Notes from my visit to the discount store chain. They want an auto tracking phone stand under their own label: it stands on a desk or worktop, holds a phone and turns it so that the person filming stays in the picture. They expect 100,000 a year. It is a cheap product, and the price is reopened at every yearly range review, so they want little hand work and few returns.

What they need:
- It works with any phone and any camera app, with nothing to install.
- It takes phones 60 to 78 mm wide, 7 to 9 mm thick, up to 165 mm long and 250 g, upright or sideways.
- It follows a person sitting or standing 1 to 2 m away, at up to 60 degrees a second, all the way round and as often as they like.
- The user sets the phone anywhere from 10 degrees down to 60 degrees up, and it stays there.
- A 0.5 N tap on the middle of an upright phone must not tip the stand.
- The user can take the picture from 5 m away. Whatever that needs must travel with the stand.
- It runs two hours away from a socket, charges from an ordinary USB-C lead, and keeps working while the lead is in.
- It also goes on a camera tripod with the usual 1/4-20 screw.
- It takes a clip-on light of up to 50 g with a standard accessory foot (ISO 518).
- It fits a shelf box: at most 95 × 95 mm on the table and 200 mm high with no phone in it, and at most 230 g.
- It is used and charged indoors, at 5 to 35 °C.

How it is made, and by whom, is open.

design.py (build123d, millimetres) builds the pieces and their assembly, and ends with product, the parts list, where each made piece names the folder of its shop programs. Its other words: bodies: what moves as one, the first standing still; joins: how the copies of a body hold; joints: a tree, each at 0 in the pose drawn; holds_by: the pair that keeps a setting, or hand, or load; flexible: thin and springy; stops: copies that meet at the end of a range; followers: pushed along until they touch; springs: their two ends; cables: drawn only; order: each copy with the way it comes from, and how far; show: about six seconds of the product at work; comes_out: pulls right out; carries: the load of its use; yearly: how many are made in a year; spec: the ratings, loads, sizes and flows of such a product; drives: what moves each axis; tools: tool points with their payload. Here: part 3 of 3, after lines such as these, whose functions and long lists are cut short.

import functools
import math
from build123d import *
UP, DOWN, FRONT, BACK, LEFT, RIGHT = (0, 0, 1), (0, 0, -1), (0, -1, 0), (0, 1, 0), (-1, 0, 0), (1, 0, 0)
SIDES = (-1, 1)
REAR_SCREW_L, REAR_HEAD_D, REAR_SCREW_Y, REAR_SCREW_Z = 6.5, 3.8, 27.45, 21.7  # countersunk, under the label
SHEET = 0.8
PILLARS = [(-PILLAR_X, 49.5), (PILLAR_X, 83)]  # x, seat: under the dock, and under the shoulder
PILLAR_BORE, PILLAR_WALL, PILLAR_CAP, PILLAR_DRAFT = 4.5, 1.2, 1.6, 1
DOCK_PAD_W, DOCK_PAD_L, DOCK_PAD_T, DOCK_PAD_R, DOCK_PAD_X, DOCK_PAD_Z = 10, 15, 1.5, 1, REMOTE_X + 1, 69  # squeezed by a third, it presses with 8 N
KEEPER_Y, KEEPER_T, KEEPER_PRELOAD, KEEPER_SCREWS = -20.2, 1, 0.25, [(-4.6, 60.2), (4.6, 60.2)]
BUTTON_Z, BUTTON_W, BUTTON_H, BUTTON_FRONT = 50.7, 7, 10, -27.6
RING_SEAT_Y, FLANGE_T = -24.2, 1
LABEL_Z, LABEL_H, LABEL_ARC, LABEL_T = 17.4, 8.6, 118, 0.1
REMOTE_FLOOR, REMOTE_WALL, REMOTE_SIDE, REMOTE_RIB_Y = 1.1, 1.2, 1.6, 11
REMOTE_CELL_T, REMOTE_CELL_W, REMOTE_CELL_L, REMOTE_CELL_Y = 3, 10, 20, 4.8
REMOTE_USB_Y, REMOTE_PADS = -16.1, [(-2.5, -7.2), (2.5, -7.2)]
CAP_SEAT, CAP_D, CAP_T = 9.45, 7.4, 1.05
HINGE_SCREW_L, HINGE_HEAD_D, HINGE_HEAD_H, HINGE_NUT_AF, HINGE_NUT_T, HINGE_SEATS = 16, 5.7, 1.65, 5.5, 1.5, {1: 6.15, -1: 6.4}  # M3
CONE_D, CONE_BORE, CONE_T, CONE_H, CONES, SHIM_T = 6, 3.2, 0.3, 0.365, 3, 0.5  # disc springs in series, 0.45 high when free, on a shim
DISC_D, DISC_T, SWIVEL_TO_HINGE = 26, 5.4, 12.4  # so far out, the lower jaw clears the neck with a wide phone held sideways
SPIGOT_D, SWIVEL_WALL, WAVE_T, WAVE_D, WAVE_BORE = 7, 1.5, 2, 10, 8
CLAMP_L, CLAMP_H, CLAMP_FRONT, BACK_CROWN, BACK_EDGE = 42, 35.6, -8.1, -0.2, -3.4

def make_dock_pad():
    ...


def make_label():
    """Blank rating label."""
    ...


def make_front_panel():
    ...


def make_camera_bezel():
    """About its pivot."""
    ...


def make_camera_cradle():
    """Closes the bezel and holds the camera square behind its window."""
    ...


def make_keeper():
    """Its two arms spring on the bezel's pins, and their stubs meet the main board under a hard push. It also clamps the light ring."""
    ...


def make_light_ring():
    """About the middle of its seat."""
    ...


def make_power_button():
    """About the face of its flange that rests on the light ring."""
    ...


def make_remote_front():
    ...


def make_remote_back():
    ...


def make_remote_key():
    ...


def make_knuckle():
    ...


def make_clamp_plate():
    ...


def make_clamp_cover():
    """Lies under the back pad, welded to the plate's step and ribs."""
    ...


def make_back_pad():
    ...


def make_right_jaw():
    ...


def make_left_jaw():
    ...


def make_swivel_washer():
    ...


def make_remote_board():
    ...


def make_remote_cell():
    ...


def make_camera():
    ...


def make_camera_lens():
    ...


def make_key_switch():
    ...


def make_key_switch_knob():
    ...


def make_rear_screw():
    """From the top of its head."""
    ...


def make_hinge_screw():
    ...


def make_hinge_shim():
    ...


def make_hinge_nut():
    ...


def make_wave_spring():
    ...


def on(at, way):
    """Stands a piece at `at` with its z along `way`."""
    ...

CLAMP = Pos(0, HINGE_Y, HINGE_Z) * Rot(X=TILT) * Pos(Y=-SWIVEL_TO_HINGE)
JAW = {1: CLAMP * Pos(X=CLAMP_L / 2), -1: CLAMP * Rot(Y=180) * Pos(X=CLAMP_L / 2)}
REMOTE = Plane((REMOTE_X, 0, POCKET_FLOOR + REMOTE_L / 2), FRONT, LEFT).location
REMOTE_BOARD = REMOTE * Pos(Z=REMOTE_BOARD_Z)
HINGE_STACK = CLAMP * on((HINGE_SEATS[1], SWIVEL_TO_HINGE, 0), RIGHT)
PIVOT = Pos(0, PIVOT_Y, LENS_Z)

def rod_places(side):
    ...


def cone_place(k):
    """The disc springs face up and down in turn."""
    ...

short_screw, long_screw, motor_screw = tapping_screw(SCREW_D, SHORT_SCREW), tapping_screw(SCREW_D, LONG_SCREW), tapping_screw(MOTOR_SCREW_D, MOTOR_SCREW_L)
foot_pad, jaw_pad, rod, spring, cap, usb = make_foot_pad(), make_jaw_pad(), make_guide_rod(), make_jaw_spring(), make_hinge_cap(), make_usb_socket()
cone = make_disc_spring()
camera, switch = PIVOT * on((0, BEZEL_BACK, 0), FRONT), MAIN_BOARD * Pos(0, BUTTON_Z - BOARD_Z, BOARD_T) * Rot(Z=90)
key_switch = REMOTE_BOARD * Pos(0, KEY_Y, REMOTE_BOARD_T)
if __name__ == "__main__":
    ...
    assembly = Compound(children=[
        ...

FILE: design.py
        *[on((x, 0, seat - PILLAR_CAP), DOWN) * long_screw for x, seat in PILLARS],  # Long screw
        on((0, REAR_SCREW_Y, REAR_SCREW_Z), BACK) * make_rear_screw(),  # Rear screw-1
        on((DOCK_PAD_X, 0, DOCK_PAD_Z), LEFT) * make_dock_pad(),  # Dock pad-1
        Rot(Z=90 - LABEL_ARC / 2) * make_label(),  # Label-1
        Pos() * make_front_panel(),  # Front panel-1
        Pos(0, RING_SEAT_Y, BUTTON_Z) * make_light_ring(),  # Light ring-1
        Pos(0, RING_SEAT_Y + FLANGE_T, BUTTON_Z) * make_power_button(),  # Power button-1
        PIVOT * make_camera_bezel(),  # Camera bezel-1
        PIVOT * make_camera_cradle(),  # Camera cradle-1
        camera * make_camera(),  # Camera-1
        camera * make_camera_lens(),  # Camera lens-1

        Pos() * make_keeper(),  # Keeper-1
        *[on((x, KEEPER_Y + KEEPER_T, z), BACK) * short_screw for x, z in KEEPER_SCREWS],  # Short screw
        REMOTE * make_remote_back(),  # Remote back-1
        REMOTE * make_remote_front(),  # Remote front-1
        REMOTE * make_remote_key(),  # Remote key-1
        REMOTE_BOARD * make_remote_board(),  # Remote board-1
        REMOTE_BOARD * Pos(Y=REMOTE_USB_Y) * Rot(X=180) * usb,  # USB-C socket-2
        key_switch * make_key_switch(),  # Key switch-1
        key_switch * make_key_switch_knob(),  # Key switch knob-1
        REMOTE * Pos(0, REMOTE_CELL_Y + REMOTE_CELL_L / 2, REMOTE_FLOOR) * Rot(Z=180) * make_remote_cell(),  # Remote cell-1
        CLAMP * make_knuckle(),  # Knuckle-1
        HINGE_STACK * make_hinge_shim(),  # Hinge shim-1
        *[cone_place(k) * cone for k in range(CONES)],  # Disc spring
        HINGE_STACK * Pos(Z=SHIM_T + CONES * CONE_H) * make_hinge_screw(),  # Hinge screw-1
        CLAMP * on((-HINGE_SEATS[-1], SWIVEL_TO_HINGE, 0), LEFT) * make_hinge_nut(),  # Hinge nut-1
        *[CLAMP * on((s * CAP_SEAT, SWIVEL_TO_HINGE, 0), (s, 0, 0)) * cap for s in SIDES],  # Hinge cap
        CLAMP * make_clamp_plate(),  # Clamp plate-1
        CLAMP * on((0, -SWIVEL_WALL, 0), FRONT) * make_wave_spring(),  # Wave spring-1
        CLAMP * on((0, -SWIVEL_WALL - WAVE_T, 0), FRONT) * make_swivel_washer(),  # Swivel washer-1
        CLAMP * on((0, -SWIVEL_WALL - WAVE_T - SHEET, 0), FRONT) * long_screw,  # Long screw-3
        JAW[1] * make_right_jaw(),  # Right jaw-1
        JAW[-1] * make_left_jaw(),  # Left jaw-1
        *[JAW[side] * jaw_pad for side in (1, -1)],  # Jaw pad
        *[place * rod for side in (1, -1) for place in rod_places(side)],  # Guide rod
        *[place * spring for side in (1, -1) for place in rod_places(side)],  # Jaw spring
        CLAMP * make_clamp_cover(),  # Clamp cover-1
        CLAMP * on((0, CLAMP_FRONT, 0), FRONT) * make_back_pad(),  # Back pad-1
    ])
